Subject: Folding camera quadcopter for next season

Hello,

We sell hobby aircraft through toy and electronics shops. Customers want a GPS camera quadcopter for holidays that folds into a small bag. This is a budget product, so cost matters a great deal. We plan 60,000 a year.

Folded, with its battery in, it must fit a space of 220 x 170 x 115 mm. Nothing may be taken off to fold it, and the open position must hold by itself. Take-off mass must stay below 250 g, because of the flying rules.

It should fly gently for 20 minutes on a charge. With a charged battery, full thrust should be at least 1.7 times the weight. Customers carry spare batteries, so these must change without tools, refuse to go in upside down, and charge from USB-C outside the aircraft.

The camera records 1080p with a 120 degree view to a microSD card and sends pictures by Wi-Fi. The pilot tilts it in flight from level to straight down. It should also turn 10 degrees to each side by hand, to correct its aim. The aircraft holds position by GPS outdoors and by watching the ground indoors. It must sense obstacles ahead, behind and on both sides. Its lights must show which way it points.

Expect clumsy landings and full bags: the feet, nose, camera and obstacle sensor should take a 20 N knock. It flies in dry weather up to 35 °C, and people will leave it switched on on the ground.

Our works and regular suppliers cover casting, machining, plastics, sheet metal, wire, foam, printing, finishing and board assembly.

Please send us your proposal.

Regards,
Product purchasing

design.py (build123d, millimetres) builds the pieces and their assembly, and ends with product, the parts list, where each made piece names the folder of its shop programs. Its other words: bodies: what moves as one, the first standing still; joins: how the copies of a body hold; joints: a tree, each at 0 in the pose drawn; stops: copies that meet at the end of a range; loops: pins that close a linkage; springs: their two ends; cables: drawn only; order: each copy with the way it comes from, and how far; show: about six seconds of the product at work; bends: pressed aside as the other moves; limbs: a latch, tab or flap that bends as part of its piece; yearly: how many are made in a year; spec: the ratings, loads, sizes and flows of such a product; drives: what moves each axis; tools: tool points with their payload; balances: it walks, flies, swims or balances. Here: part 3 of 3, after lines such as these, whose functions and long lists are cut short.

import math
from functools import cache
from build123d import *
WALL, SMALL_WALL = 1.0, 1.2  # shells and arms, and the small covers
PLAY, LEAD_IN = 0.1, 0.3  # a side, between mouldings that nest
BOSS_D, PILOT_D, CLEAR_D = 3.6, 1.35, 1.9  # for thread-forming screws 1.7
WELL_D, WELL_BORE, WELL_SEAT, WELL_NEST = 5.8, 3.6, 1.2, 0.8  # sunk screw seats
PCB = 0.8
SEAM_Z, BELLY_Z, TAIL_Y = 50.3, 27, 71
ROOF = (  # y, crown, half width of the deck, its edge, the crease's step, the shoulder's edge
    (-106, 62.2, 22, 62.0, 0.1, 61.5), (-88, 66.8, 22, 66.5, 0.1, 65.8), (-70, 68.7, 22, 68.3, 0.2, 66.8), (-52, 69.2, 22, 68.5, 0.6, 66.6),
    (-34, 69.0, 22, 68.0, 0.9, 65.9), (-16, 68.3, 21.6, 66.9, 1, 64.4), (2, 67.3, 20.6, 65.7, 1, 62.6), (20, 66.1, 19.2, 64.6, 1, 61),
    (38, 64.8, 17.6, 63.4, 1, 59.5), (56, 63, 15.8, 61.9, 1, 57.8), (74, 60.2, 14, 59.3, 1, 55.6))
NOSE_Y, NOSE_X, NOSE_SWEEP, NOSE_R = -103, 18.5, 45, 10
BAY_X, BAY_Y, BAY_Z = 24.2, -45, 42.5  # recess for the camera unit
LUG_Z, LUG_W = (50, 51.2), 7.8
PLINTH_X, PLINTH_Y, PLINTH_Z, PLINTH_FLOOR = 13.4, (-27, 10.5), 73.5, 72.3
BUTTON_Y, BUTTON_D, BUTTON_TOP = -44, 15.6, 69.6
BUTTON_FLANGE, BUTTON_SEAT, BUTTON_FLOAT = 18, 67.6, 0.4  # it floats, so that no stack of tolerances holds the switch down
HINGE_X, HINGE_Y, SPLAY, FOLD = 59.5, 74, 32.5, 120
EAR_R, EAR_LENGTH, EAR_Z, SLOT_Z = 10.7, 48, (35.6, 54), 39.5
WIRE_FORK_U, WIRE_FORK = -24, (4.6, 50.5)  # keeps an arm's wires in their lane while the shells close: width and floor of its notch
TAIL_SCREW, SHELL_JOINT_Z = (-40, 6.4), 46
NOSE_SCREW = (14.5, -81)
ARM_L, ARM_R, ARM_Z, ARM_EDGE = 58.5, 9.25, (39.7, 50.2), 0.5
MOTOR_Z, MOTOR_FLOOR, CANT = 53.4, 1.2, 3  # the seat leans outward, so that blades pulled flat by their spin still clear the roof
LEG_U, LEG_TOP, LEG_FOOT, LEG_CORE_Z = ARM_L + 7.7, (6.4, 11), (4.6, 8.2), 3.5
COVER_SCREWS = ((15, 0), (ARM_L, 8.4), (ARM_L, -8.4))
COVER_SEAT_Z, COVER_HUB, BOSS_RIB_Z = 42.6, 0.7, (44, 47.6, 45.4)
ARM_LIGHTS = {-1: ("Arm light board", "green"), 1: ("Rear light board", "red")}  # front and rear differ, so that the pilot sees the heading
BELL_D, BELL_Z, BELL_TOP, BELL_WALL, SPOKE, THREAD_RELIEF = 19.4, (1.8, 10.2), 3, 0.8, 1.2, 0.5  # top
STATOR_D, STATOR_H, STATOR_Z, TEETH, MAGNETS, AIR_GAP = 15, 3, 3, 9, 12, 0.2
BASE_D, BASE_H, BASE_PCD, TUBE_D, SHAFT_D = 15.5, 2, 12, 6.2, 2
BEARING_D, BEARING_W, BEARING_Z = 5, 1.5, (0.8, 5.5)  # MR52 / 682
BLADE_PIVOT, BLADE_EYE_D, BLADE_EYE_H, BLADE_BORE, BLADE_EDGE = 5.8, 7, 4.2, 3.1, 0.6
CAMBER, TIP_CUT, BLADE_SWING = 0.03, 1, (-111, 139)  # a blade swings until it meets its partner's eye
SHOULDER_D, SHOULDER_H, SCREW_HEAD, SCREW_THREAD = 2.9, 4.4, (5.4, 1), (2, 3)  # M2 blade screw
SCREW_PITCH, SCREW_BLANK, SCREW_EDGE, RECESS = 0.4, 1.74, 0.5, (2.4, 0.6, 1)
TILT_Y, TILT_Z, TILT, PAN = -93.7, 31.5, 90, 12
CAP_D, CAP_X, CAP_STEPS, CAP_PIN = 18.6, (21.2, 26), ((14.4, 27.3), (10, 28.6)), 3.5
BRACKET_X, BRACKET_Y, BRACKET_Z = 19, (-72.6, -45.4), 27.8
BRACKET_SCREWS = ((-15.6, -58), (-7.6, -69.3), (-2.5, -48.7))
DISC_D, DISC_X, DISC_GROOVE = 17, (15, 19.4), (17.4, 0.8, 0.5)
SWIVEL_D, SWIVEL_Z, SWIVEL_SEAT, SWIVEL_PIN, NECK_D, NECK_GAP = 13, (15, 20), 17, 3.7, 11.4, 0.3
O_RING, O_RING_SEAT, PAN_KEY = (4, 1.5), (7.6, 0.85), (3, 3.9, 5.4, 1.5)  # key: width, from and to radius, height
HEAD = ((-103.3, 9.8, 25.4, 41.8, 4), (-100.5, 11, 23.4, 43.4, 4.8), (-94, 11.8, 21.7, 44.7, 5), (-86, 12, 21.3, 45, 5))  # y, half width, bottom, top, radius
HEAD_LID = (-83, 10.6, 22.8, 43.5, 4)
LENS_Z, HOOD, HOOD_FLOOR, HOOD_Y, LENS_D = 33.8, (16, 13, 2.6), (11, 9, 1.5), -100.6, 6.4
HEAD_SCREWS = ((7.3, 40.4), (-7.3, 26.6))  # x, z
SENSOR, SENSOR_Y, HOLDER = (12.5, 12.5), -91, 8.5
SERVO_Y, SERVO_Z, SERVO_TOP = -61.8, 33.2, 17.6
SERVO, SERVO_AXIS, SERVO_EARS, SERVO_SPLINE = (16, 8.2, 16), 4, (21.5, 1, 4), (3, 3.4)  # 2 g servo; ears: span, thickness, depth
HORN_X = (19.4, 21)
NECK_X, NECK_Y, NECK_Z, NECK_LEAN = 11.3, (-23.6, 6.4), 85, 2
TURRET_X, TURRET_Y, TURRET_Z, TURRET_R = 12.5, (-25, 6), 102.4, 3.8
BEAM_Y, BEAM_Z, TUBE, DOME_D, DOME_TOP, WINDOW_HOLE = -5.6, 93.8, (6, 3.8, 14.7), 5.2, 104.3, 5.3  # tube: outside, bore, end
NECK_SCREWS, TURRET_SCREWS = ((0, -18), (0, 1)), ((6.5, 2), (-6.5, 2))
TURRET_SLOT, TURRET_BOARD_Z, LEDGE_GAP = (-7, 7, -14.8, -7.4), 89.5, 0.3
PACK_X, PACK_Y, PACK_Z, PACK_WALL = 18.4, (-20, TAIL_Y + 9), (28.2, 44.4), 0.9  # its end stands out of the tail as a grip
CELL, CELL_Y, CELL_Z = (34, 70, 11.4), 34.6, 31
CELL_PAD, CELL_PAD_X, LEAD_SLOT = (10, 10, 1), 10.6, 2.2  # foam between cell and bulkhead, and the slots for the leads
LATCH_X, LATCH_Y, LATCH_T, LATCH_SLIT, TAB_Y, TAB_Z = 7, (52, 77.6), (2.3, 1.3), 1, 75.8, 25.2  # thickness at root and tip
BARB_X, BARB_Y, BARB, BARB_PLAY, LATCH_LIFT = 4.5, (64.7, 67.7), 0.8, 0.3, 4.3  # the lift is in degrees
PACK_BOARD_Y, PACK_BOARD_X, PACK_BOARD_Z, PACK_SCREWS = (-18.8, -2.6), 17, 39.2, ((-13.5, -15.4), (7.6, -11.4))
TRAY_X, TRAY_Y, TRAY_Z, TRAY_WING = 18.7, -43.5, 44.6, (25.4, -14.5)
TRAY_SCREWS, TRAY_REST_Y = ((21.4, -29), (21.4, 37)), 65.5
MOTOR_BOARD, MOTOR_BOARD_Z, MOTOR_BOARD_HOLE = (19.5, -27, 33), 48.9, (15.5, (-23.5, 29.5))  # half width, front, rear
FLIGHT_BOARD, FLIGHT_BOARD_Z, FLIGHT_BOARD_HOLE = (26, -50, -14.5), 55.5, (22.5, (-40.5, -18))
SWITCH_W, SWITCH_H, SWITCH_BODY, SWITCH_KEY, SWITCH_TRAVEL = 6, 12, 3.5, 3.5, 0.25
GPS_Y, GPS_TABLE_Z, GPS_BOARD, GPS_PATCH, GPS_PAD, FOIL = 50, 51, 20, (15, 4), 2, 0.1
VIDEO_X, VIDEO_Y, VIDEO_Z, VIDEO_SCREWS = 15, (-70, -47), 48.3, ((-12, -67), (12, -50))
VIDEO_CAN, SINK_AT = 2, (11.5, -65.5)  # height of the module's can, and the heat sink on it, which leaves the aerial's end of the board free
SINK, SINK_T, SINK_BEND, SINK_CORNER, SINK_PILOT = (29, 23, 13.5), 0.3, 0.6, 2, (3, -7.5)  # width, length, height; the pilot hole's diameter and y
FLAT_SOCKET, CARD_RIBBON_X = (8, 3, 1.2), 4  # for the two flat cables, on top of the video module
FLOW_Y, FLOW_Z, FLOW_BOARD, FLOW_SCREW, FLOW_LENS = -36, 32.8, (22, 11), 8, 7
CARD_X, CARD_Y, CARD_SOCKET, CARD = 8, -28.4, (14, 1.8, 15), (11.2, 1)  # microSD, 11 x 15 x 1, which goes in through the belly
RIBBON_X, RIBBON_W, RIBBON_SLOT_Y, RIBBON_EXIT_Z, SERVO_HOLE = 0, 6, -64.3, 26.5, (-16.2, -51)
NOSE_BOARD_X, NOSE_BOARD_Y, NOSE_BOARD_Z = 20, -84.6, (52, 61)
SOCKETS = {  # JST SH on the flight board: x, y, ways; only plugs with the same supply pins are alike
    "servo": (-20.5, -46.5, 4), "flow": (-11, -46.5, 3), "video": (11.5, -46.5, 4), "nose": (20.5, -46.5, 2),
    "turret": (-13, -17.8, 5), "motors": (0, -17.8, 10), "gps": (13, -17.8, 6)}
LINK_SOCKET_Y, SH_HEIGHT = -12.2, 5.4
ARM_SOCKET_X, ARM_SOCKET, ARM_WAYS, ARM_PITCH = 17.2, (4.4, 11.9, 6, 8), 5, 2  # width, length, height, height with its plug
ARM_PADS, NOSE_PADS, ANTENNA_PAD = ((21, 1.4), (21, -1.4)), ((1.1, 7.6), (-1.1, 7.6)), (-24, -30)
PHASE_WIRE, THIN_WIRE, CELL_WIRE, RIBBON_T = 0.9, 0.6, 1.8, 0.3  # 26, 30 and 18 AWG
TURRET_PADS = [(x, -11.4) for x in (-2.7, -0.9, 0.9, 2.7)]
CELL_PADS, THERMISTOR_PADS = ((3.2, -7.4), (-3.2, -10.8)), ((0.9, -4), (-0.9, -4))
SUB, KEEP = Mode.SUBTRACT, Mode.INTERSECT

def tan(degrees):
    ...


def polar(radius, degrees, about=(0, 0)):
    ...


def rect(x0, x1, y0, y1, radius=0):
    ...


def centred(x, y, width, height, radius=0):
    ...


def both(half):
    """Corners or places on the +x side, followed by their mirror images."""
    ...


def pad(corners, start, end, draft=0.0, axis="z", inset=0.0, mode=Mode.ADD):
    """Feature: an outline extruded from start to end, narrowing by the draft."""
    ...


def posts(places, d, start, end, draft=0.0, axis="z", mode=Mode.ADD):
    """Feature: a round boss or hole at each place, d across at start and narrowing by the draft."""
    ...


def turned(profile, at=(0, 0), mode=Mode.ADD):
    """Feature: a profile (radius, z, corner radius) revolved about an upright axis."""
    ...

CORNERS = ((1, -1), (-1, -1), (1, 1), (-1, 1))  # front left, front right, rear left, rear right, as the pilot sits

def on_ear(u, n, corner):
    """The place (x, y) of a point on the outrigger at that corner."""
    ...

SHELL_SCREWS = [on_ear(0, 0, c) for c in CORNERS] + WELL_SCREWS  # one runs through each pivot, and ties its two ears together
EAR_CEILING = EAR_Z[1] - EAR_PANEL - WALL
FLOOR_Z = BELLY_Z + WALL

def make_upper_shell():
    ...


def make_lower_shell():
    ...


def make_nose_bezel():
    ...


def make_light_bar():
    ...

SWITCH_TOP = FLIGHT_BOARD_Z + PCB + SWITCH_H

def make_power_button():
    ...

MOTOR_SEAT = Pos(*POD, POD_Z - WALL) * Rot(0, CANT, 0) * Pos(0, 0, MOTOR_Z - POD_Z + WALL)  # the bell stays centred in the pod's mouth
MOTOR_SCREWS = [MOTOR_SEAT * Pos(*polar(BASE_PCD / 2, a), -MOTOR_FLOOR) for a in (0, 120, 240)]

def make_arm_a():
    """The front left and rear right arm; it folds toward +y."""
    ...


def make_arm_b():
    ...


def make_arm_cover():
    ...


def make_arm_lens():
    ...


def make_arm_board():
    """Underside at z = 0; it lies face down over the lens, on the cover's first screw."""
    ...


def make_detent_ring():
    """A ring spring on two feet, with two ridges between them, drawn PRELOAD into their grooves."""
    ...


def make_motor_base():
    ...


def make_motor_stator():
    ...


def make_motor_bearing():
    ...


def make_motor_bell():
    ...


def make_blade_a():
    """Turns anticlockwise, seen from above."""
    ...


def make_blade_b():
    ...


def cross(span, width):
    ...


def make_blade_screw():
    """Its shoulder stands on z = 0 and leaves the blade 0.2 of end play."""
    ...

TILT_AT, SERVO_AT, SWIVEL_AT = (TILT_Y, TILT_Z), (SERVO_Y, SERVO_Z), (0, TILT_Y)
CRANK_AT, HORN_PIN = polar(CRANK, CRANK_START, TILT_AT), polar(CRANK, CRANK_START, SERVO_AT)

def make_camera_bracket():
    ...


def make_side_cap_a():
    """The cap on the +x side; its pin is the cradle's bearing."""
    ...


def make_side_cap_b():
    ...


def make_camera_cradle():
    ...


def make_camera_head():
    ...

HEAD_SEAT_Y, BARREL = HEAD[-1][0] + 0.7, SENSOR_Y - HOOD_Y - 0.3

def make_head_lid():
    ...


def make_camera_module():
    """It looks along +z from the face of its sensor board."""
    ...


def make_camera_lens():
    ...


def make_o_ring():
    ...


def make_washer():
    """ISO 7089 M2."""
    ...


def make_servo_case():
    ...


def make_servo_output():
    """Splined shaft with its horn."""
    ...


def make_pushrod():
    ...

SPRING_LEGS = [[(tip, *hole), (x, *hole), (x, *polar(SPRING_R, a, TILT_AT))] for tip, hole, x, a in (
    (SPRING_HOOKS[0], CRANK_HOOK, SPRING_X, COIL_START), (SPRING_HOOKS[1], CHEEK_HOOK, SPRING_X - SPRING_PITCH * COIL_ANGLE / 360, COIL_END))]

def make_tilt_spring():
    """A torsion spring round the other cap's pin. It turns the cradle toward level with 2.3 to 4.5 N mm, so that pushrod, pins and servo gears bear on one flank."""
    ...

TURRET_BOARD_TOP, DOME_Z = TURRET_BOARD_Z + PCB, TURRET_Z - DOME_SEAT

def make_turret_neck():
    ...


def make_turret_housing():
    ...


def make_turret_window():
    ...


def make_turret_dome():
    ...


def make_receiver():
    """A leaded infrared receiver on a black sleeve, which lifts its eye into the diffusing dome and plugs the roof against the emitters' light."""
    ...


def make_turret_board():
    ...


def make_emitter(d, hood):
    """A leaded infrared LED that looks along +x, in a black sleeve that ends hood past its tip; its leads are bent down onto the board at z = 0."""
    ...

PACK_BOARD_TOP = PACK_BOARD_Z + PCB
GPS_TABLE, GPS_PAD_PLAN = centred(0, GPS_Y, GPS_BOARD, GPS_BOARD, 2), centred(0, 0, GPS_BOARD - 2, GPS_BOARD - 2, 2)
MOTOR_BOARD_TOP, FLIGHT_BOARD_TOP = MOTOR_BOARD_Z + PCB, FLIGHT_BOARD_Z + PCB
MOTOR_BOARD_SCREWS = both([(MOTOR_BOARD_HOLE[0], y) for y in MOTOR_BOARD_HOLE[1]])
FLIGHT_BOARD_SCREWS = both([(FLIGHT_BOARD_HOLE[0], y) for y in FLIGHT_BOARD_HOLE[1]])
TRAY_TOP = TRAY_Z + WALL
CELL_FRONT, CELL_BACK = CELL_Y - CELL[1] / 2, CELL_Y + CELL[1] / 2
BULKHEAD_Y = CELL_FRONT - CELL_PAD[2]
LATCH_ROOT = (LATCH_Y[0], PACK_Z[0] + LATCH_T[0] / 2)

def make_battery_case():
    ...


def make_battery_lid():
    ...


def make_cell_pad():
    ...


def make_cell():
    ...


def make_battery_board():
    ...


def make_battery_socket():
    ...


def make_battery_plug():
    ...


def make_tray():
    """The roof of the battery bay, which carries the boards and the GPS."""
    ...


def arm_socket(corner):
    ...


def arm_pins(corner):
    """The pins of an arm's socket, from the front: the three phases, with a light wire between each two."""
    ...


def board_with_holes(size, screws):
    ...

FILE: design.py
@cache
def make_motor_board():
    return board_with_holes(MOTOR_BOARD, MOTOR_BOARD_SCREWS)


@cache
def make_flight_board():
    return board_with_holes(FLIGHT_BOARD, FLIGHT_BOARD_SCREWS)


@cache
def make_nose_board():
    with BuildPart() as board:
        pad(rect(-NOSE_BOARD_X, NOSE_BOARD_X, 0, NOSE_BOARD_Z[1] - NOSE_BOARD_Z[0]), 0, PCB)
    return board.part


@cache
def make_socket(ways):
    """JST SH top-entry socket, 1 mm pitch, with its keyed plug."""
    with BuildPart() as socket:
        pad(centred(0, 0, ways + 2, 2.9), 0, 4.25)
        pad(centred(0, 0, ways + 1, 2.2), 4.25, SH_HEIGHT)
        pad(centred(0, 0, ways + 3, 2.2), SH_HEIGHT - 0.7, SH_HEIGHT)
    return socket.part


@cache
def make_arm_connector():
    """Top-entry socket with its keyed plug; the contacts are pushed into the plug once the wires are through the pivot."""
    width, length, height, top = ARM_SOCKET
    with BuildPart() as socket:
        pad(centred(0, 0, width, length), 0, height)
        pad(centred(0, 0, width - 1.2, length - 2), height, top)
        pad(centred(0, 0, width - 1.2, length), top - 0.8, top)
    return socket.part


@cache
def make_switch_body():
    with BuildPart() as body:
        pad(centred(0, 0, SWITCH_W, SWITCH_W), 0, SWITCH_BODY)
        with BuildSketch():
            with GridLocations(0, 4.5, 1, 2):
                Rectangle(SWITCH_W + 3, 0.7)
        extrude(amount=0.3)
        posts([(0, 0)], SWITCH_KEY + 2 * PLAY, SWITCH_BODY - 0.8 - SWITCH_TRAVEL, SWITCH_BODY, mode=SUB)
    return body.part


@cache
def make_switch_key():
    with BuildPart() as key:
        posts([(0, 0)], SWITCH_KEY, SWITCH_BODY - 0.8, SWITCH_H)
    return key.part


@cache
def make_gps_pad():
    with BuildPart() as foam:
        pad(GPS_PAD_PLAN, 0, GPS_PAD)
    return foam.part


@cache
def make_gps_foil():
    with BuildPart() as foil:
        pad(centred(0, 0, GPS_BOARD - 0.5, GPS_BOARD - 0.5, 2), 0, FOIL)
    return foil.part


GPS_Z = GPS_TABLE_Z + FOIL + GPS_PAD


@cache
def make_gps_module():
    with BuildPart() as module:
        pad(centred(0, 0, GPS_BOARD - 4, GPS_BOARD - 4, 1), 0, 1.6)  # receiver and compass under their can
        pad(centred(0, 0, GPS_BOARD, GPS_BOARD, 1), 1.6, 1.6 + PCB)
        pad(centred(0, 0, GPS_PATCH[0], GPS_PATCH[0], 2), 1.6 + PCB, 1.6 + PCB + GPS_PATCH[1])
        posts([(0, 1.5)], 2, 1.6, 2 + PCB + GPS_PATCH[1])
    return module.part


@cache
def make_video_module():
    middle, top = sum(VIDEO_Y) / 2, VIDEO_Z + PCB
    with BuildPart() as module:
        pad(rect(-VIDEO_X, VIDEO_X, *VIDEO_Y, 1.5), VIDEO_Z, top)
        pad(centred(6, middle - 1.5, 16, 11, 0.5), top, top + VIDEO_CAN)  # encoder and radio under their can
        pad(centred(-9, middle + 5, 7, 7, 0.5), top, top + 1)  # memory
        width, depth, height = FLAT_SOCKET
        for x, y in ((RIBBON_X, VIDEO_Y[0] + depth / 2), (CARD_RIBBON_X, VIDEO_Y[1] - depth / 2)):  # camera and card
            pad(centred(x, y, width, depth), top, top + height)
        posts(VIDEO_SCREWS, CLEAR_D, VIDEO_Z, top, mode=SUB)
    return module.part


@cache
def make_heat_sink():
    width, length, height = SINK
    with BuildPart() as sink:
        channel = both([(width / 2, 0, SINK_BEND + SINK_T), (width / 2, height + 1)])
        pad(channel, -length / 2, length / 2, axis="y")
        pad(channel, -length / 2, length / 2, axis="y", inset=SINK_T, mode=SUB)
        pad(both([(length / 2, 0), (length / 2, height, SINK_CORNER)]), -width, width, axis="x", mode=KEEP)
        posts([(0, SINK_PILOT[1])], SINK_PILOT[0], 0, SINK_T, mode=SUB)
    return sink.part


@cache
def make_card_socket():
    """It stands on the floor, mouth down, and the tray keeps it in its grooves."""
    width, thick, height = CARD_SOCKET
    with BuildPart() as socket:
        pad(rect(-CARD_X, CARD_X, CARD_Y - PCB, CARD_Y), FLOOR_Z, TRAY_Z - 2 * PLAY)
        pad(rect(-width / 2, width / 2, CARD_Y, CARD_Y + thick), FLOOR_Z, FLOOR_Z + height)
        pad(centred(0, CARD_Y + thick / 2, *CARD), FLOOR_Z, FLOOR_Z + height - 1, mode=SUB)
    return socket.part


@cache
def make_flow_module():
    with BuildPart() as module:
        pad(centred(0, FLOW_Y, *FLOW_BOARD, 1.5), FLOW_Z, FLOW_Z + PCB)
        pad(centred(0, FLOW_Y, 8.5, 8.5, 0.5), FLOW_Z - 3, FLOW_Z)
        posts([(0, FLOW_Y)], FLOW_LENS, BELLY_Z + 0.2, FLOW_Z)
        posts([(0, FLOW_Y)], FLOW_LENS - 2, BELLY_Z + 0.2, BELLY_Z + 1, 45, mode=SUB)
        posts(both([(FLOW_SCREW, FLOW_Y)]), CLEAR_D, FLOW_Z, FLOW_Z + PCB, mode=SUB)
    return module.part


@cache
def make_screw(d, length, tapping=True):
    """Pan head screw with a cross recess; it bears on z = 0 and points down."""
    head, height, point = (3.2, 1.41, 0.8 * d) if tapping else (3.2, 1.3, 0.19)
    with BuildPart() as screw:
        turned([(0, -length), (0.15 if tapping else d / 2 - point, -length), (d / 2, point - length), (d / 2, 0), (head / 2, 0), (head / 2, height, 0.6), (0, height)])
        pad(cross(1.6, 0.4), height - 0.7, height, mode=SUB)
    return screw.part


# ---------------------------------------------------------------- Assembly

NAMES = ("front left", "front right", "rear left", "rear right")

HANDS = [-cx * cy for cx, cy in CORNERS]  # 1: arm A, which folds anticlockwise, with an anticlockwise rotor
ARMS = [Location((cx * HINGE_X, cy * HINGE_Y, 0), math.degrees(math.atan2(cy * tan(SPLAY), cx))) for cx, cy in CORNERS]
MOTORS = [arm * MOTOR_SEAT for arm in ARMS]
BELLS = [motor * Rot(0, 0, 90) for motor in MOTORS]
PIVOTS = [[bell * Rot(0, 0, a) * Pos(BLADE_PIVOT, 0, BELL_Z[1]) for a in (0, 180)] for bell in BELLS]
CAMERA_AT = Pos(0, SENSOR_Y, LENS_Z) * Rot(90, 0, 0)
UP = Rot(180, 0, 0)  # a screw that points up
EMITTERS = [Pos(0, BEAM_Y, TURRET_BOARD_TOP) * Rot(0, 0, a) * Pos(reach, 0, 0) for a, reach in ((0, 4.7), (90, 5), (180, 4.7))]  # their sleeves reach the walls
FRONT_EMITTER = Pos(0, TURRET_Y[0] + 10, TURRET_BOARD_TOP) * Rot(0, 0, -90)

if __name__ == "__main__":
    short, long, machine = make_screw(1.7, 5), make_screw(1.7, 6), make_screw(1.6, 3, False)
    assembly = Compound(children=[
        Location() * make_lower_shell(),  # Lower shell-1
        Location() * make_upper_shell(),  # Upper shell-1
        Location() * make_nose_bezel(),  # Nose bezel-1
        Location() * make_light_bar(),  # Light bar-1
        Pos(0, NOSE_BOARD_Y, NOSE_BOARD_Z[0]) * Rot(90, 0, 0) * make_nose_board(),  # Nose board-1
        Pos(0, BUTTON_Y, 0) * make_power_button(),  # Power button-1
        *[Pos(*p, SHELL_JOINT_Z - WELL_SEAT) * UP * long for p in SHELL_SCREWS],  # Shell screw
        *[Pos(*p, LUG_Z[0] - WELL_SEAT) * UP * long for p in both([NOSE_SCREW])],  # Shell screw
        *[arm * make_arm_a() for arm, hand in zip(ARMS, HANDS) if hand > 0],  # Arm A
        *[arm * make_arm_b() for arm, hand in zip(ARMS, HANDS) if hand < 0],  # Arm B
        *[arm * make_arm_cover() for arm in ARMS],  # Arm cover
        *[arm * make_arm_lens() for arm in ARMS],  # Arm lens
        *[arm * Pos(0, 0, COVER_SEAT_Z + PCB) * UP * make_arm_board() for arm in ARMS[:2]],  # Arm light board
        *[arm * Pos(0, 0, COVER_SEAT_Z + PCB) * UP * make_arm_board() for arm in ARMS[2:]],  # Rear light board
        *[arm * Pos(*p, COVER_SEAT_Z - WELL_SEAT) * UP * long for arm in ARMS for p in COVER_SCREWS],  # Cover screw
        *[arm * Rot(0, 0, hand * FOLD / 2) * make_detent_ring() for arm, hand in zip(ARMS, HANDS)],  # Detent ring
        *[motor * make_motor_base() for motor in MOTORS],  # Motor base
        *[motor * make_motor_stator() for motor in MOTORS],  # Motor stator
        *[motor * Pos(0, 0, z) * make_motor_bearing() for motor in MOTORS for z in BEARING_Z],  # Motor bearing
        *[bell * make_motor_bell() for bell in BELLS],  # Motor bell
        *[arm * place * UP * machine for arm in ARMS for place in MOTOR_SCREWS],  # Motor screw
        *[pivot * Pos(0, 0, PLAY) * make_blade_a() for pair, hand in zip(PIVOTS, HANDS) if hand > 0 for pivot in pair],  # Blade A
        *[pivot * Pos(0, 0, PLAY) * make_blade_b() for pair, hand in zip(PIVOTS, HANDS) if hand < 0 for pivot in pair],  # Blade B
        *[pivot * make_blade_screw() for pair in PIVOTS for pivot in pair],  # Blade screw
        Location() * make_camera_bracket(),  # Camera bracket-1
        *[Pos(*p, BAY_Z + WALL) * long for p in BRACKET_SCREWS],  # Bracket screw
        Location() * make_side_cap_a(),  # Side cap A-1
        Location() * make_side_cap_b(),  # Side cap B-1
        Location() * make_camera_cradle(),  # Camera cradle-1
        Location() * make_camera_head(),  # Camera head-1
        Location() * make_head_lid(),  # Head lid-1
        *[Pos(x, HEAD_SEAT_Y, z) * Rot(-90, 0, 0) * long for x, z in HEAD_SCREWS],  # Head screw
        CAMERA_AT * make_camera_module(),  # Camera module-1
        CAMERA_AT * make_camera_lens(),  # Camera lens-1
        Pos(*SWIVEL_AT, SWIVEL_Z[1] + (NECK_GAP - O_RING_SEAT[1]) / 2) * make_o_ring(),  # Swivel ring-1
        Pos(*SWIVEL_AT, SWIVEL_SEAT - 0.35) * make_washer(),  # Swivel washer-1
        Pos(*SWIVEL_AT, SWIVEL_SEAT - 0.35) * UP * make_screw(1.7, 4),  # Swivel screw-1
        Location() * make_servo_case(),  # Servo case-1
        Location() * make_servo_output(),  # Servo output-1
        Location() * make_pushrod(),  # Pushrod-1
        Location() * make_tilt_spring(),  # Tilt spring-1
        Location() * make_turret_neck(),  # Turret neck-1
        Location() * make_turret_housing(),  # Turret housing-1
        Location() * make_turret_window(),  # Turret window-1
        Pos(0, BEAM_Y, 0) * make_turret_dome(),  # Turret dome-1
        Pos(0, 0, TURRET_BOARD_Z) * make_turret_board(),  # Turret board-1
        Pos(0, BEAM_Y, 0) * make_receiver(),  # Receiver-1
        FRONT_EMITTER * make_emitter(5, -1.1),  # Front emitter-1
        *[place * make_emitter(3, 0.2) for place in EMITTERS],  # Side emitter
        *[Pos(*p, NECK_Z - SMALL_WALL) * UP * short for p in TURRET_SCREWS],  # Turret screw
        *[Pos(*p, PLINTH_FLOOR - WALL) * UP * short for p in NECK_SCREWS],  # Turret screw
        Location() * make_tray(),  # Tray-1
        *[Pos(*p, TRAY_TOP) * long for p in both(TRAY_SCREWS)],  # Tray screw
        Pos(0, 0, MOTOR_BOARD_Z) * make_motor_board(),  # Motor board-1
        *[Pos(*arm_socket(corner), MOTOR_BOARD_TOP) * make_arm_connector() for corner in CORNERS],  # Arm connector
        Location() * make_battery_plug(),  # Battery plug-1
        Pos(0, 0, FLIGHT_BOARD_Z) * make_flight_board(),  # Flight board-1
        *[Pos(x, y, FLIGHT_BOARD_TOP) * make_socket(2) for x, y, ways in SOCKETS.values() if ways == 2],  # Connector 2
        *[Pos(x, y, FLIGHT_BOARD_TOP) * make_socket(3) for x, y, ways in SOCKETS.values() if ways == 3],  # Connector 3
        *[Pos(x, y, FLIGHT_BOARD_TOP) * make_socket(4) for x, y, ways in SOCKETS.values() if ways == 4],  # Connector 4
        *[Pos(x, y, FLIGHT_BOARD_TOP) * make_socket(5) for x, y, ways in SOCKETS.values() if ways == 5],  # Connector 5
        *[Pos(x, y, FLIGHT_BOARD_TOP) * make_socket(6) for x, y, ways in SOCKETS.values() if ways == 6],  # Connector 6
        *[place * make_socket(10) for place in (Pos(*SOCKETS["motors"][:2], FLIGHT_BOARD_TOP), Pos(0, LINK_SOCKET_Y, MOTOR_BOARD_TOP))],  # Connector 10
        Pos(0, BUTTON_Y, FLIGHT_BOARD_TOP) * make_switch_body(),  # Switch body-1
        Pos(0, BUTTON_Y, FLIGHT_BOARD_TOP) * make_switch_key(),  # Switch key-1
        *[Pos(*p, MOTOR_BOARD_TOP) * short for p in MOTOR_BOARD_SCREWS],  # Board screw
        *[Pos(*p, FLIGHT_BOARD_TOP) * short for p in FLIGHT_BOARD_SCREWS],  # Board screw
        *[Pos(*p, VIDEO_Z + PCB) * short for p in VIDEO_SCREWS],  # Board screw
        *[Pos(*p, FLOW_Z + PCB) * short for p in both([(FLOW_SCREW, FLOW_Y)])],  # Board screw
        *[Pos(*p, PACK_BOARD_TOP) * short for p in PACK_SCREWS],  # Board screw
        Location() * make_video_module(),  # Video module-1
        Pos(*SINK_AT, VIDEO_Z + PCB + VIDEO_CAN) * make_heat_sink(),  # Heat sink-1
        Location() * make_flow_module(),  # Flow camera-1
        Location() * make_card_socket(),  # Card socket-1
        Pos(0, GPS_Y, GPS_TABLE_Z) * make_gps_foil(),  # GPS foil-1
        Pos(0, GPS_Y, GPS_TABLE_Z + FOIL) * make_gps_pad(),  # GPS pad-1
        Pos(0, GPS_Y, GPS_Z) * make_gps_module(),  # GPS module-1
        Location() * make_battery_case(),  # Battery case-1
        Location() * make_battery_lid(),  # Battery lid-1
        Location() * make_cell(),  # Cell-1
        *[Pos(x, CELL_FRONT, CELL_Z + CELL[2] / 2) * Rot(90, 0, 0) * make_cell_pad() for x in (CELL_PAD_X, -CELL_PAD_X)],  # Cell pad
        Pos(0, 0, PACK_BOARD_Z) * make_battery_board(),  # Battery board-1
        Location() * make_battery_socket(),  # Battery socket-1
    ])


# ---------------------------------------------------------------- Product

GREY, BLACK, MILKY, NATURAL = "#707173 plastic", "#29292b plastic", "#fafafa plastic", "#d8d6c4 plastic"
MOTOR = "brushless outrunner motor 1503, 4300 KV, 3.7 V 6 A, shaft 2"
TACT = "tactile switch 6 x 6 x 12, surface mount, 1.6 N"
CAMERA = "camera module 1080p, 120 degree lens, with flat cable"
SERVO_NAME = "hobby servo sub-micro 2 g, 5 V, plastic gears, 0.03 N m"
BLADE_CONNECTOR = "battery blade connector, 6 blades at 2.5 mm, 37 A"
X, Y, Z = [1, 0, 0], [0, 1, 0], [0, 0, 1]
BELOW, AHEAD = [0, 0, -1], [0, -1, 0]
ARM_COPY = ("Arm A-1", "Arm B-1", "Arm B-2", "Arm A-2")
BLADE_COPIES = (("Blade A-1", "Blade A-2"), ("Blade B-1", "Blade B-2"), ("Blade B-3", "Blade B-4"), ("Blade A-3", "Blade A-4"))


def made(name, material, finish, **more):
    return {name: {"folder": name.lower().replace(" ", "_"), "material": material, "finish": finish, **more}}


def unit(name, bought, material, finish, grams, **more):
    return {name: {"bought": bought, "material": material, "finish": finish, "grams": grams, **more}}


def tapped(places, d, pitch, start, end):
    return [{"male": False, "d": d, "pitch": pitch, "from": [*p, start], "to": [*p, end]} for p in places]


def copies(name, first, count=1):
    return [f"{name}-{k}" for k in range(first, first + count)]


def spot(place, *point):
    return [round(v, 3) for v in (place * Pos(*point)).position]


def axis_of(place, sign=1):
    return [round(sign * v, 5) for v in Plane(place).z_dir]


def put(names, way=None, travel=20, **more):
    return {"put": [names] if isinstance(names, str) else names, **({"from": way, "travel": travel} if way else {}), **more}


pieces = {
    **made("Lower shell", "ABS", GREY), **made("Upper shell", "ABS", GREY), **made("Nose bezel", "ABS", GREY), **made("Tray", "ABS", GREY),
    **made("Light bar", "PC", MILKY), **made("Power button", "PC", MILKY), **made("Arm lens", "PC", MILKY),
    **made("Arm A", "ABS", GREY), **made("Arm B", "ABS", GREY), **made("Arm cover", "ABS", GREY),
    **made("Detent ring", "acetal (POM)", MILKY, flexible=True), **made("Blade A", "PA6", NATURAL), **made("Blade B", "PA6", NATURAL),
    **made("Blade screw", "cold-heading steel C10C", "nickel", threads=[{"male": True, "d": SCREW_THREAD[0], "pitch": SCREW_PITCH, "from": [0, 0, -SCREW_PITCH], "to": [0, 0, -SCREW_THREAD[1]]}]),
    **made("Camera bracket", "ABS", BLACK), **made("Side cap A", "ABS", BLACK), **made("Side cap B", "ABS", BLACK), **made("Camera cradle", "ABS", BLACK),
    **made("Camera head", "ABS", BLACK), **made("Head lid", "ABS", BLACK), **made("Pushrod", "stainless steel 304", "blackened steel"),
    **made("Tilt spring", "stainless spring steel 301", "stainless steel", flexible=True), **made("Heat sink", "aluminium 5052-H32", "black anodised"),
    **made("Turret neck", "ABS", GREY), **made("Turret housing", "ABS", GREY), **made("Turret window", "PC", "black plastic"), **made("Turret dome", "PC", "#4a4b4e plastic"),
    **made("Battery case", "ABS", GREY), **made("Battery lid", "ABS", GREY), **made("GPS pad", "foam", "black foam"), **made("Cell pad", "foam", "black foam"),
    **{k: v for name in ("Flight board", "Motor board", "Nose board", "Arm light board", "Rear light board", "Turret board", "Battery board") for k, v in made(name, "FR4", "green").items()},
    **unit("Motor base", MOTOR, "aluminium", "black anodised", 0.7, threads=tapped([polar(BASE_PCD / 2, a) for a in (0, 120, 240)], 1.6, 0.35, 0, BASE_H)),
    **unit("Motor stator", MOTOR, "copper on silicon steel", "copper", 2.8),
    **unit("Motor bearing", MOTOR, "bearing steel", "steel", 0.12),
    **unit("Motor bell", MOTOR, "aluminium, steel and magnets", "aluminium", 3, threads=tapped(both([(BLADE_PIVOT, 0)]), SCREW_THREAD[0], SCREW_PITCH, BELL_Z[1] - THREAD_RELIEF, BELL_Z[1] - BELL_TOP)),
    **unit("Servo case", SERVO_NAME, "ABS", "black plastic", 2), **unit("Servo output", SERVO_NAME, "pom", "black plastic", 0.1),
    **unit("Camera module", CAMERA, "FR4 and plastic", "black plastic", 1.1), **unit("Camera lens", CAMERA, "glass", "#141a3c plastic", 0.05),
    **unit("Video module", "video module 5 V 2 W, 5 GHz Wi-Fi, with printed aerial and lead", "FR4", "green", 2.8),
    **unit("Card socket", "microSD push-push socket on its board, with flat cable", "FR4 and steel", "green", 0.7),
    **unit("Flow camera", "optical flow camera module 3.3 V, with lead", "FR4 and plastic", "black plastic", 1),
    **unit("GPS module", "GPS receiver module 3.3 V with 15 mm patch, compass and lead", "ceramic and FR4", "#c9b48e plastic", 4.2),
    **unit("GPS foil", "self-adhesive copper shielding foil 0.1", "copper", "copper", 0.3),
    **unit("Cell", "lithium polymer pouch cell 113470, 3.7 V, 3200 mAh, with thermistor and leads", "lithium polymer", "aluminium", 50),
    **unit("Battery plug", BLADE_CONNECTOR + ", plug", "PA6 and plated brass", "black plastic", 1.3),
    **unit("Battery socket", BLADE_CONNECTOR + ", socket", "PA6 and plated bronze", "black plastic", 0.7),
    **{k: v for ways in (2, 3, 4, 5, 6, 10) for k, v in unit(f"Connector {ways}", f"JST SH socket and keyed plug, {ways} ways", "PA6", "white plastic", 0.025 * ways).items()},
    **unit("Arm connector", "power socket and keyed plug, 5 ways at 2 mm, 6 A a contact", "PA6 and plated bronze", "white plastic", 0.4),
    **unit("Receiver", "infrared receiver 38 kHz, 3 mm round eye, 3.3 V, on a black sleeve", "epoxy", "#141a3c plastic", 0.15),
    **unit("Switch body", TACT, "pa6", "black plastic", 0.25), **unit("Switch key", TACT, "pom", "grey plastic", 0.12),
    **unit("Front emitter", "infrared LED 5 mm, 940 nm, 1.3 V 0.02 W, sleeved, leads formed", "epoxy", "#141a3c plastic", 0.25),
    **unit("Side emitter", "infrared LED 3 mm, 940 nm, 1.3 V 0.02 W, sleeved, leads formed", "epoxy", "#141a3c plastic", 0.1),
    **{f"{use} screw": {"bought": "TAPPING 1.7x6"} for use in ("Shell", "Cover", "Bracket", "Head", "Tray")},
    "Turret screw": {"bought": "TAPPING 1.7x5"}, "Board screw": {"bought": "TAPPING 1.7x5"}, "Swivel screw": {"bought": "TAPPING 1.7x4"},
    "Motor screw": {"bought": "ISO7045 M1.6x3"}, "Swivel ring": {"bought": "ORING 4x1.5"}, "Swivel washer": {"bought": "ISO7089 M2"},
}

bodies = {
    "frame": ["Lower shell-1"],
    "cradle": ["Camera cradle-1", "Swivel ring-1"],
    "head": ["Camera head-1", "Head lid-1", "Camera module-1", "Camera lens-1", "Swivel washer-1", "Swivel screw-1", *copies("Head screw", 1, 2)],
    "pushrod": ["Pushrod-1"], "horn": ["Servo output-1"], "key": ["Switch key-1"], "button": ["Power button-1"],
    "battery": ["Battery case-1", "Battery lid-1", "Cell-1", *copies("Cell pad", 1, 2), "Battery board-1", "Battery socket-1", *copies("Board screw", 13, 2)],
}
FLIGHT_SOCKETS = ["Connector 2-1", "Connector 3-1", *copies("Connector 4", 1, 2), "Connector 5-1", "Connector 6-1", "Connector 10-1"]
joins = [  # blade and motor screws also carry a thread-locking patch, which no join names
    ["Light bar-1", "Nose bezel-1", "glue"], ["Side cap A-1", "Camera bracket-1", "glue"], ["Side cap B-1", "Camera bracket-1", "glue"], ["Camera lens-1", "Camera module-1", "glue"],
    ["Turret window-1", "Turret housing-1", "glue"], ["Turret dome-1", "Turret housing-1", "glue"],
    *([led, "Turret board-1", "solder"] for led in ["Receiver-1", "Front emitter-1", *copies("Side emitter", 1, 3)]),
    *([part, "Flight board-1", "solder"] for part in ["Switch body-1", *FLIGHT_SOCKETS]),
    *([part, "Motor board-1", "solder"] for part in ["Connector 10-2", "Battery plug-1", *copies("Arm connector", 1, 4)]), ["Battery socket-1", "Battery board-1", "solder"],
    ["Servo case-1", "Camera bracket-1", "glue"], *([foam, "Cell-1", "glue"] for foam in copies("Cell pad", 1, 2)),
    ["GPS foil-1", "Tray-1", "glue"], ["GPS pad-1", "GPS foil-1", "glue"], ["GPS module-1", "GPS pad-1", "glue"], ["Heat sink-1", "Video module-1", "glue"],  # self-adhesive faces
    ["Cell-1", "Battery case-1", "glue"], ["Battery lid-1", "Battery case-1", "weld"],  # double-sided tape, and an ultrasonic weld whose ridge is drawn melted down
]
joints = [
    {"name": "camera tilt", "type": "hinge", "on": "frame", "moves": "cradle", "at": [0, *TILT_AT], "axis": X, "range": [0, TILT]},
    {"name": "servo horn", "type": "hinge", "on": "frame", "moves": "horn", "at": [HORN_X[0], *SERVO_AT], "axis": X, "range": [0, TILT]},
    {"name": "pushrod", "type": "hinge", "on": "cradle", "moves": "pushrod", "at": [DISC_X[1], *CRANK_AT], "axis": X, "range": [-TILT, 0]},
    {"name": "camera swivel", "type": "hinge", "on": "cradle", "moves": "head", "at": [*SWIVEL_AT, SWIVEL_Z[1]], "axis": Z, "range": [-PAN, PAN], "holds_by": ["Swivel ring-1", "Camera head-1"]},
    {"name": "power button", "type": "slide", "on": "frame", "moves": "key", "at": [0, BUTTON_Y, SWITCH_TOP], "axis": BELOW, "range": [0, SWITCH_TRAVEL], "holds_by": ["Switch key-1", "Switch body-1"]},
    {"name": "button float", "type": "slide", "on": "key", "moves": "button", "at": [0, BUTTON_Y, SWITCH_TOP], "axis": Z, "range": [0, BUTTON_FLOAT]},
    {"name": "battery", "type": "slide", "on": "frame", "moves": "battery", "at": [0, CELL_Y, CELL_Z], "axis": Y, "range": [0, TAIL_Y - PACK_Y[0]], "comes_out": True, "after": {"latch": LATCH_LIFT}},
]
stops = [{"joint": "camera swivel", "at": a, "between": ["Camera head-1", "Camera cradle-1"]} for a in (-PAN, PAN)]
stops += [{"joint": "button float", "at": 0, "between": ["Power button-1", "Switch key-1"]}, {"joint": "button float", "at": BUTTON_FLOAT, "between": ["Power button-1", "Upper shell-1"]},
          {"joint": "power button", "at": SWITCH_TRAVEL, "between": ["Switch key-1", "Switch body-1"]}, {"joint": "battery", "at": 0, "between": ["Battery case-1", "Lower shell-1"]},
          {"joint": "latch", "at": LATCH_LIFT, "between": ["latch", "Battery lid-1"]}]
drives = [{"joint": "camera tilt", "by": ["Servo case-1", "Servo output-1"], "rated": 0.01, "peak": 0.03, "speed": 300}]
arm_steps, blade_steps, spin, stow, fold = [], [], {}, {}, {}
for k, (name, hand, arm) in enumerate(zip(NAMES, HANDS, ARMS)):
    n, own, shaft, light = k + 1, ARM_COPY[k], axis_of(MOTORS[k]), f"{ARM_LIGHTS[CORNERS[k][1]][0]}-{k % 2 + 1}"
    motor = [f"Motor base-{n}", f"Motor stator-{n}", *copies("Motor bearing", 2 * k + 1, 2)]
    bodies[f"{name} arm"] = [own, f"Arm cover-{n}", f"Arm lens-{n}", light, *motor, *copies("Cover screw", 3 * k + 1, 3), *copies("Motor screw", 3 * k + 1, 3)]
    bodies[f"{name} rotor"] = [f"Motor bell-{n}", *copies("Blade screw", 2 * k + 1, 2)]
    stowed = {f"{name} blade 1": 90, f"{name} blade 2": -90}
    joints += [
        {"name": f"{name} fold", "type": "hinge", "on": "frame", "moves": f"{name} arm", "at": spot(arm, 0, 0, SLOT_Z), "axis": [0, 0, hand], "range": [0, FOLD],
         "after": stowed, "holds_by": [f"Detent ring-{n}", f"Arm cover-{n}"]},
        {"name": f"{name} rotor", "type": "hinge", "on": f"{name} arm", "moves": f"{name} rotor", "at": spot(MOTORS[k], 0, 0, BEARING_Z[1]), "axis": axis_of(MOTORS[k], hand)}]
    for b, (blade, pivot) in enumerate(zip(BLADE_COPIES[k], PIVOTS[k]), 1):
        bodies[f"{name} blade {b}"] = [blade]
        joints.append({"name": f"{name} blade {b}", "type": "hinge", "on": f"{name} rotor", "moves": f"{name} blade {b}", "at": spot(pivot, 0, 0, 0), "axis": shaft,
                       "range": sorted(hand * a for a in BLADE_SWING), "holds_by": "load"})  # free at rest, and flung straight once the rotor turns
    stops += [{"joint": f"{name} fold", "at": a, "between": [own, "Lower shell-1"]} for a in (0, FOLD)]
    drives.append({"joint": f"{name} rotor", "by": [f"Motor stator-{n}", f"Motor bell-{n}"], "rated": 0.008, "peak": 0.013, "speed": 42000})  # 7,000 rpm with its blades on
    arm_steps.append({"group": f"{name} arm", "steps": [
        put(own), put([*motor, f"Motor bell-{n}"], shaft), put(copies("Motor screw", 3 * k + 1, 3), axis_of(MOTORS[k], -1)), put(light, BELOW), put(f"Arm lens-{n}", BELOW),
        put(f"Arm cover-{n}", BELOW), put(copies("Cover screw", 3 * k + 1, 3), BELOW)]})
    blade_steps += [put(list(BLADE_COPIES[k]), shaft), put(copies("Blade screw", 2 * k + 1, 2), shaft)]
    spin[f"{name} rotor"], fold[f"{name} fold"] = 1440, FOLD
    stow |= stowed

order = [
    put("Lower shell-1"),
    {"group": "camera", "steps": [
        put("Camera bracket-1"), put(["Servo case-1", "Servo output-1"], Z),
        {"group": "cradle", "steps": [
            put("Camera cradle-1"), put("Swivel ring-1", Z, 30),
            {"group": "head", "steps": [put("Camera head-1"), put(["Camera module-1", "Camera lens-1"], Y), put("Head lid-1", Y), put(copies("Head screw", 1, 2), Y)]},
            put("@head", Z, 30), put("Swivel washer-1", BELOW), put("Swivel screw-1", BELOW)]},
        put("@cradle", AHEAD, 30), put("Pushrod-1", X), put("Side cap A-1", X), put("Tilt spring-1", [-1, 0, 0]), put("Side cap B-1", [-1, 0, 0])]},
    put("@camera", BELOW, 30), put(copies("Bracket screw", 1, 3), Z),
    put("Video module-1", Z), put("Flow camera-1", Z, 30), put(copies("Board screw", 9, 4), Z, 30), put("Card socket-1", Z, 30),
    put("Heat sink-1", Z),  # once both flat cables are plugged in
    put("Tray-1", Z), put(copies("Tray screw", 1, 4), Z),
    {"group": "motor board", "steps": [put("Motor board-1"), put(["Connector 10-2", *copies("Arm connector", 1, 4)], Z), put("Battery plug-1", BELOW)]},
    put("@motor board", Z, 25), put(copies("Board screw", 1, 4), Z),
    put(copies("Detent ring", 1, 4), Z), *arm_steps, *(put(f"@{name} arm", Z, 55) for name in NAMES),  # their wires go into the forks and their plugs into the motor board
    {"group": "flight board", "steps": [put("Flight board-1"), put(FLIGHT_SOCKETS, Z), put(["Switch body-1", "Switch key-1"], Z)]},
    put("@flight board", Z), put(copies("Board screw", 5, 4), Z), put("Power button-1", Z),
    put("GPS foil-1", Z), put("GPS pad-1", Z), put("GPS module-1", Z),
    {"group": "nose", "steps": [put("Nose bezel-1"), put("Light bar-1", Y, 30)]}, put("@nose", Z, 25), put("Nose board-1", Z),
    {"group": "top", "steps": [
        put("Upper shell-1"),
        {"group": "turret", "steps": [
            put("Turret housing-1"),
            {"group": "sensor", "steps": [put("Turret board-1"), put(["Front emitter-1", *copies("Side emitter", 1, 3)], Z)]},
            put("@sensor", AHEAD, 35), put("Turret window-1", AHEAD), put("Receiver-1", Z), put("Turret dome-1", Z), put("Turret neck-1", BELOW), put(copies("Turret screw", 1, 2), BELOW)]},
        put("@turret", Z), put(copies("Turret screw", 3, 2), BELOW, 35)]},
    put("@top", Z, 40), put(copies("Shell screw", 1, 10), BELOW, 45), *blade_steps,
    {"group": "battery", "steps": [
        put("Battery case-1"), {"group": "cell", "steps": [put("Cell-1"), put(copies("Cell pad", 1, 2), AHEAD)]}, put("@cell", Z),
        {"group": "charger", "steps": [put("Battery board-1"), put("Battery socket-1", Z)]},
        put("@charger", Z), put(copies("Board screw", 13, 2), Z), put("Battery lid-1", Z)]},
    put("@battery", Y, 100),
]


def wire(d, colour, body, points, first, last, then=None, leaving=None):
    """A wire through points, leaving along first and arriving along last; with then = (k, body) it lies on another body from point k on, and leaves for it along leaving."""
    places = [Vector(*p) for p in points]
    legs = [(b - a).normalized() for a, b in zip(places, places[1:])]
    ways = [Vector(*first), *((a + b).normalized() for a, b in zip(legs, legs[1:])), Vector(*last)]
    if leaving:
        ways[then[0] - 1] = Vector(*leaving)
    owners = [then[1] if then and k >= then[0] else body for k in range(len(places))]
    return {"d": d, "finish": f"{colour} rubber", "through": [[owner, [round(v, 2) for v in p], [round(v, 2) for v in way]] for owner, p, way in zip(owners, places, ways)]}


def lead(socket, colours, points, last, ends=None):
    """Wires side by side from a plug on the flight board, from pin 1 on, over a loop and through points (x, y, z, direction of their row)."""
    x, y, ways = SOCKETS[socket]
    facing = 1 if y > BUTTON_Y else -1  # the front sockets are turned half round
    x -= facing * (ways - len(colours)) / 2  # a spare pin is the last
    top, turn = FLIGHT_BOARD_TOP + SH_HEIGHT, 2.9
    rows = [(x, y, top, 0), (x, y + facing * turn, top + turn, 0), *points]
    wires = []
    for k, colour in enumerate(colours):
        path = [(*polar(facing * (k - (len(colours) - 1) / 2), row[3], row[:2]), row[2]) for row in rows]
        wires.append(wire(THIN_WIRE, colour, "frame", path + (ends[k] if ends else []), Z, last))
    return wires


def arm_wires(name, corner):
    """Three phases and two light wires: along the arm in a slack wave, up beside the pivot, through the fork and over into the arm's plug."""
    side, end = corner
    roof_z, plug_z = EAR_CEILING - 1.1, MOTOR_BOARD_TOP + ARM_SOCKET[3]
    pins = arm_pins(corner)[::side]
    wires = []
    for k, (n, colour, (x, y)) in enumerate(zip((-1.7, -0.75, 0.2, 1.1, 1.8), ("black", "red", "blue", "red", "black"), pins[::2] + pins[1::2])):
        if k < 3:
            d, first, lane, lift = PHASE_WIRE, BELOW, n + 5.1, 0
            arm = [(ARM_L - 7, n + 0.75, MOTOR_Z + STATOR_Z - 0.8), (ARM_L - 7.8, n + 0.75, MOTOR_Z - 2), (ARM_L - 13, n + 0.75, 47.3), (36, n - 2.6, 47.3), (25, n + 4.6, 47), (15, n + 4.8, 46)]
        else:
            d, first, lane, lift = THIN_WIRE, Z, n + 2.8, 0.8
            pad_u, pad_n = ARM_PADS[k - 3][0], ARM_PADS[k - 3][1] * side * end  # the arms are mirror images, and their light boards are not
            arm = [(pad_u, pad_n, COVER_SEAT_Z + PCB), (pad_u - 0.9, pad_n + 1.5, 46.4), (15, n + 4.6, 46.9)]
        arm += [(8, n + 5, 45.7 + lift), (2.6, lane + 0.6, 46.6 + lift / 2)]
        riser = [(-0.8 - lift, lane, 48.6)]  # folding takes 2 to 6 more, which the wave and the loop at the plug give
        ear = [*riser, (-5.5, n + 2, roof_z), (WIRE_FORK_U + 3, n, roof_z), (WIRE_FORK_U - 2, n, roof_z)]
        if end < 0:
            body = [(28.4 + n, -50, roof_z), (28 + n, -27, roof_z), (26.8 + n, -16.5, roof_z + 0.8), (20.5 + n, -10.5, plug_z - 1)]
        else:
            ear += [(-36, n, roof_z + 0.3)]
            body = [(18.5 + n, 42, roof_z + 2.5), (16 + n, 30, plug_z + 1.5)]
        down = [(side * (ARM_SOCKET_X + n * 0.8 - 0.4), y + end * 3, plug_z + 3), (x, y, plug_z)]
        points = [(*on_ear(u, v, corner), z) for u, v, z in arm + ear] + [(side * a, b, z) for a, b, z in body] + down
        wires.append(wire(d, colour, f"{name} arm", points, first, BELOW, (len(arm), "frame")))
    return wires


# Rails: PACK, 3.7 V from the cell through its 30 A fuse and the blade connector; VBAT, the same behind the motor board's main switch,
#   8 A in hover and 24 A at the peak; FEED, PACK behind a 2 A fuse on the motor board; VSW, FEED behind the flight board's power latch, 1.3 A;
#   5 V, 0.6 A and 3.3 V, 0.3 A on the flight board; 3.0 V, 0.1 A for the drivers' controllers; USB-C, 5 V 1.3 A, charges the pack at 1.5 A.
# Rotors: four sensorless drivers on the motor board (VBAT, 6 A each), three 26 AWG wires through each hinge to the arm's plug; no encoder or brake.
# Arm lights, green ahead and red behind: 6 mA from a pin of the arm's own driver, which blinks it, through a resistor on the motor board and the same plug.
# Nose light: 5 V, switched on the flight board, lead "nose".
# Tilt servo, with its own driver and potentiometer: 5 V and a pulse, lead "servo". Video module: 5 V, switched on the flight board, and a serial line, lead "video"; camera and card socket: flat cables to it.
# GPS and compass: 3.3 V, serial and I2C, lead "gps". Flow camera: 3.3 V and serial, lead "flow". Obstacle turret: 3.3 V, step and echo, lead "turret".
# Lead "motors", pin 1 to pin 1, brings FEED up to the flight board, and takes VSW, the lights' signal and the four throttle signals down.
# Stop: the power button, or on the ground a cell under 3.0 V, drops VSW, which opens the main switch and cuts all drivers; pulling the pack isolates everything.
PLUG_TOP, LOOP_Y = FLIGHT_BOARD_TOP + SH_HEIGHT, SOCKETS["flow"][1] - 5.8
DATA, RIBBON_Z = ("red", "black", "yellow", "white"), VIDEO_Z + PCB + FLAT_SOCKET[2] / 2

cables = [
    *(w for name, corner in zip(NAMES, CORNERS) for w in arm_wires(name, corner)),
    *lead("motors", ("red", "red", "black", "black", "orange", "green", *["white"] * 4), [(0, LINK_SOCKET_Y, PLUG_TOP, 0), (0, LINK_SOCKET_Y, MOTOR_BOARD_TOP + SH_HEIGHT, 0)], BELOW),
    *lead("gps", (*DATA, "green", "blue"), [(11, -4, 61, 0), (2, 26, 56, 0), (0, GPS_Y - GPS_BOARD / 2, GPS_Z + 2, 0)], Y),
    *lead("video", DATA, [(10.5, LOOP_Y, PLUG_TOP - 1, 0), (6, LOOP_Y, VIDEO_Z + PCB, 0)], BELOW),
    *lead("flow", DATA[:3], [(-11, LOOP_Y, PLUG_TOP, 0), (-11, LOOP_Y, 55, 0), (-10, -48.5, 52, 0), (-6, -39.5, 50.5, 0), (-4, FLOW_Y, 45, 0), (-4, FLOW_Y, FLOW_Z + PCB, 0)], BELOW),
    *lead("servo", DATA[:3], [(-20, LOOP_Y, PLUG_TOP, 0), (-18, -52, 52, 60), (*SERVO_HOLE, BAY_Z + 3, 90), (*SERVO_HOLE, BAY_Z - 2, 90), (-9, -53, SERVO_Z + 0.5, 90),
                              (SERVO_TOP - SERVO[2], -54, SERVO_Z, 90)], X),
    *lead("nose", DATA[:2], [(16, -58, 62, 0), (3, -74, 60, 0)], AHEAD, [[(x, NOSE_BOARD_Y, NOSE_BOARD_Z[0] + z)] for x, z in NOSE_PADS]),
    # The turret's lead lies in a service loop, so that it is plugged in with the upper shell held 80 above the lower.
    *lead("turret", DATA, [(-10.5, -6, 60, 0), (-8, 5, 54.5, 0), (-7, 20, 54, 0), (-6.5, 23.5, 57.5, 0), (-6, 20, 61, 0), (-2.5, 0, 63, 0), (-0.5, -8.5, 67, 0), (0, -10.6, 72, 0), (0, -10.6, 80, 0)],
          Z, [[(x, y, TURRET_BOARD_Z)] for x, y in TURRET_PADS]),
    # The camera's flat cable leaves the head low, so that its loop is longest with the head level and never pulls as the head tilts.
    wire(RIBBON_T, "orange", "head", [(RIBBON_X, y, z) for y, z in (
        (SENSOR_Y + PCB, LENS_Z - 5), (HEAD[-1][0], RIBBON_EXIT_Z), (HEAD_LID[0] - 1, RIBBON_EXIT_Z), (HEAD_LID[0] + 1, RIBBON_EXIT_Z),
        (BRACKET_Y[0] - 1.5, BAY_Z - 1.5), (BRACKET_Y[0] + 1.5, BAY_Z - 1.5), (RIBBON_SLOT_Y - 2.5, BAY_Z - 1.5), (RIBBON_SLOT_Y, BAY_Z + 1), (RIBBON_SLOT_Y - 2.5, VIDEO_Z - 2.4),
        (VIDEO_Y[0] - 0.5, VIDEO_Z - 2.2), (VIDEO_Y[0] - 2.2, VIDEO_Z - 0.4), (VIDEO_Y[0], RIBBON_Z))], Y, Y, (4, "frame"), Y),
    wire(RIBBON_T, "orange", "frame", [(CARD_RIBBON_X, y, z) for y, z in ((CARD_Y - PCB, 40), (-34, TRAY_Z), (-39, TRAY_TOP + 3), (VIDEO_Y[1], RIBBON_Z))], AHEAD, AHEAD),
    *(wire(CELL_WIRE, colour, "battery", [(x, CELL_FRONT, CELL_Z + 1.8), (x, y, PACK_BOARD_Z)], AHEAD, Z) for colour, (x, y) in zip(DATA, CELL_PADS)),
    *(wire(THIN_WIRE, "white", "battery", [(slot, CELL_FRONT, CELL_Z + 4.4), (slot, BULKHEAD_Y - 1.4, CELL_Z + 4.6), (x, y, PACK_BOARD_Z)], AHEAD, Z) for (slot, _), (x, y) in zip(CELL_PADS, THERMISTOR_PADS)),
    wire(THIN_WIRE, "grey", "frame", [(*ANTENNA_PAD, FLIGHT_BOARD_TOP), (-27, -33, 60), (-30, -58, 60)], Z, AHEAD),  # quarter-wave aerial
]

# Hover takes 5,000 rpm, 6 mN m and 3 A in each motor's 0.34 ohm; full throttle gives 7,000 rpm, 6 A and THRUST, twice the weight in all.
# The drivers start a standing rotor at half duty, and switch off one that stays blocked.
THRUST, KNOCK = 1.2, 20  # N
product = {
    "name": "Folding GPS camera quadcopter", "yearly": 60000, "balances": True,
    "pieces": pieces, "bodies": bodies, "joins": joins, "joints": joints, "stops": stops, "drives": drives, "order": order, "cables": cables,
    "loops": [{"between": ["pushrod", "horn"], "at": [HORN_X[1], *HORN_PIN], "axis": X}],
    "limbs": [{"name": "latch", "of": "Battery case-1", "box": [[-LATCH_X - 0.4, LATCH_Y[0], TAB_Z - 1], [LATCH_X + 0.4, LATCH_Y[1] + 0.4, CELL_Z - 0.2]],
               "at": [0, *LATCH_ROOT], "axis": X, "range": [0, LATCH_LIFT]}],  # it bends along its length
    "springs": [{"copy": "Tilt spring-1", "from": ["cradle", list(SPRING_LEGS[0][0])], "to": ["frame", list(SPRING_LEGS[1][0])]}],
    "bends": [[f"Detent ring-{n}", f"Arm cover-{n}"] for n in range(1, 5)],
    "tools": [{"on": "Camera head-1", "at": [0, HOOD_Y, LENS_Z], "payload_kg": 0}],
    "show": [
        {"move": {"power button": SWITCH_TRAVEL}, "seconds": 0.2}, {"move": {"power button": 0}, "light": True, "seconds": 0.2},
        {"move": {**spin, "camera tilt": TILT}, "seconds": 2, "steady": True},
        {"move": {**{joint: 2 * turn for joint, turn in spin.items()}, "camera tilt": 0}, "seconds": 1.5, "steady": True},
        {"move": {**stow, "camera swivel": PAN}, "seconds": 0.7}, {"move": {**fold, "camera swivel": 0}, "seconds": 1.3}, {"move": dict.fromkeys(fold, 0), "seconds": 1}, {"move": dict.fromkeys(stow, 0), "seconds": 0.5}],
    "spec": {"grams": 221, "volts": 3.7, "watts": 30, "run_hours": 0.33, "loads": [
        {"on": "Motor bell-1", "newtons": THRUST, "way": Z},
        {"on": "Arm cover-1", "newtons": KNOCK, "way": [-1, 0, 0], "at": spot(ARMS[0], LEG_U, 0, 0)},
        {"on": "Arm cover-3", "newtons": KNOCK, "way": Z, "at": spot(ARMS[2], LEG_U, 0, 0)},
        {"on": "Side cap A-1", "newtons": KNOCK, "way": [-1, 0, 0], "at": [CAP_STEPS[1][1], *TILT_AT]},
        {"on": "Turret housing-1", "newtons": KNOCK, "way": Y, "at": [0, TURRET_Y[0], TURRET_Z - WALL]},
        {"on": "Nose bezel-1", "newtons": KNOCK, "way": Y, "at": [0, NOSE_Y, ROOF[0][1]]}]},
}
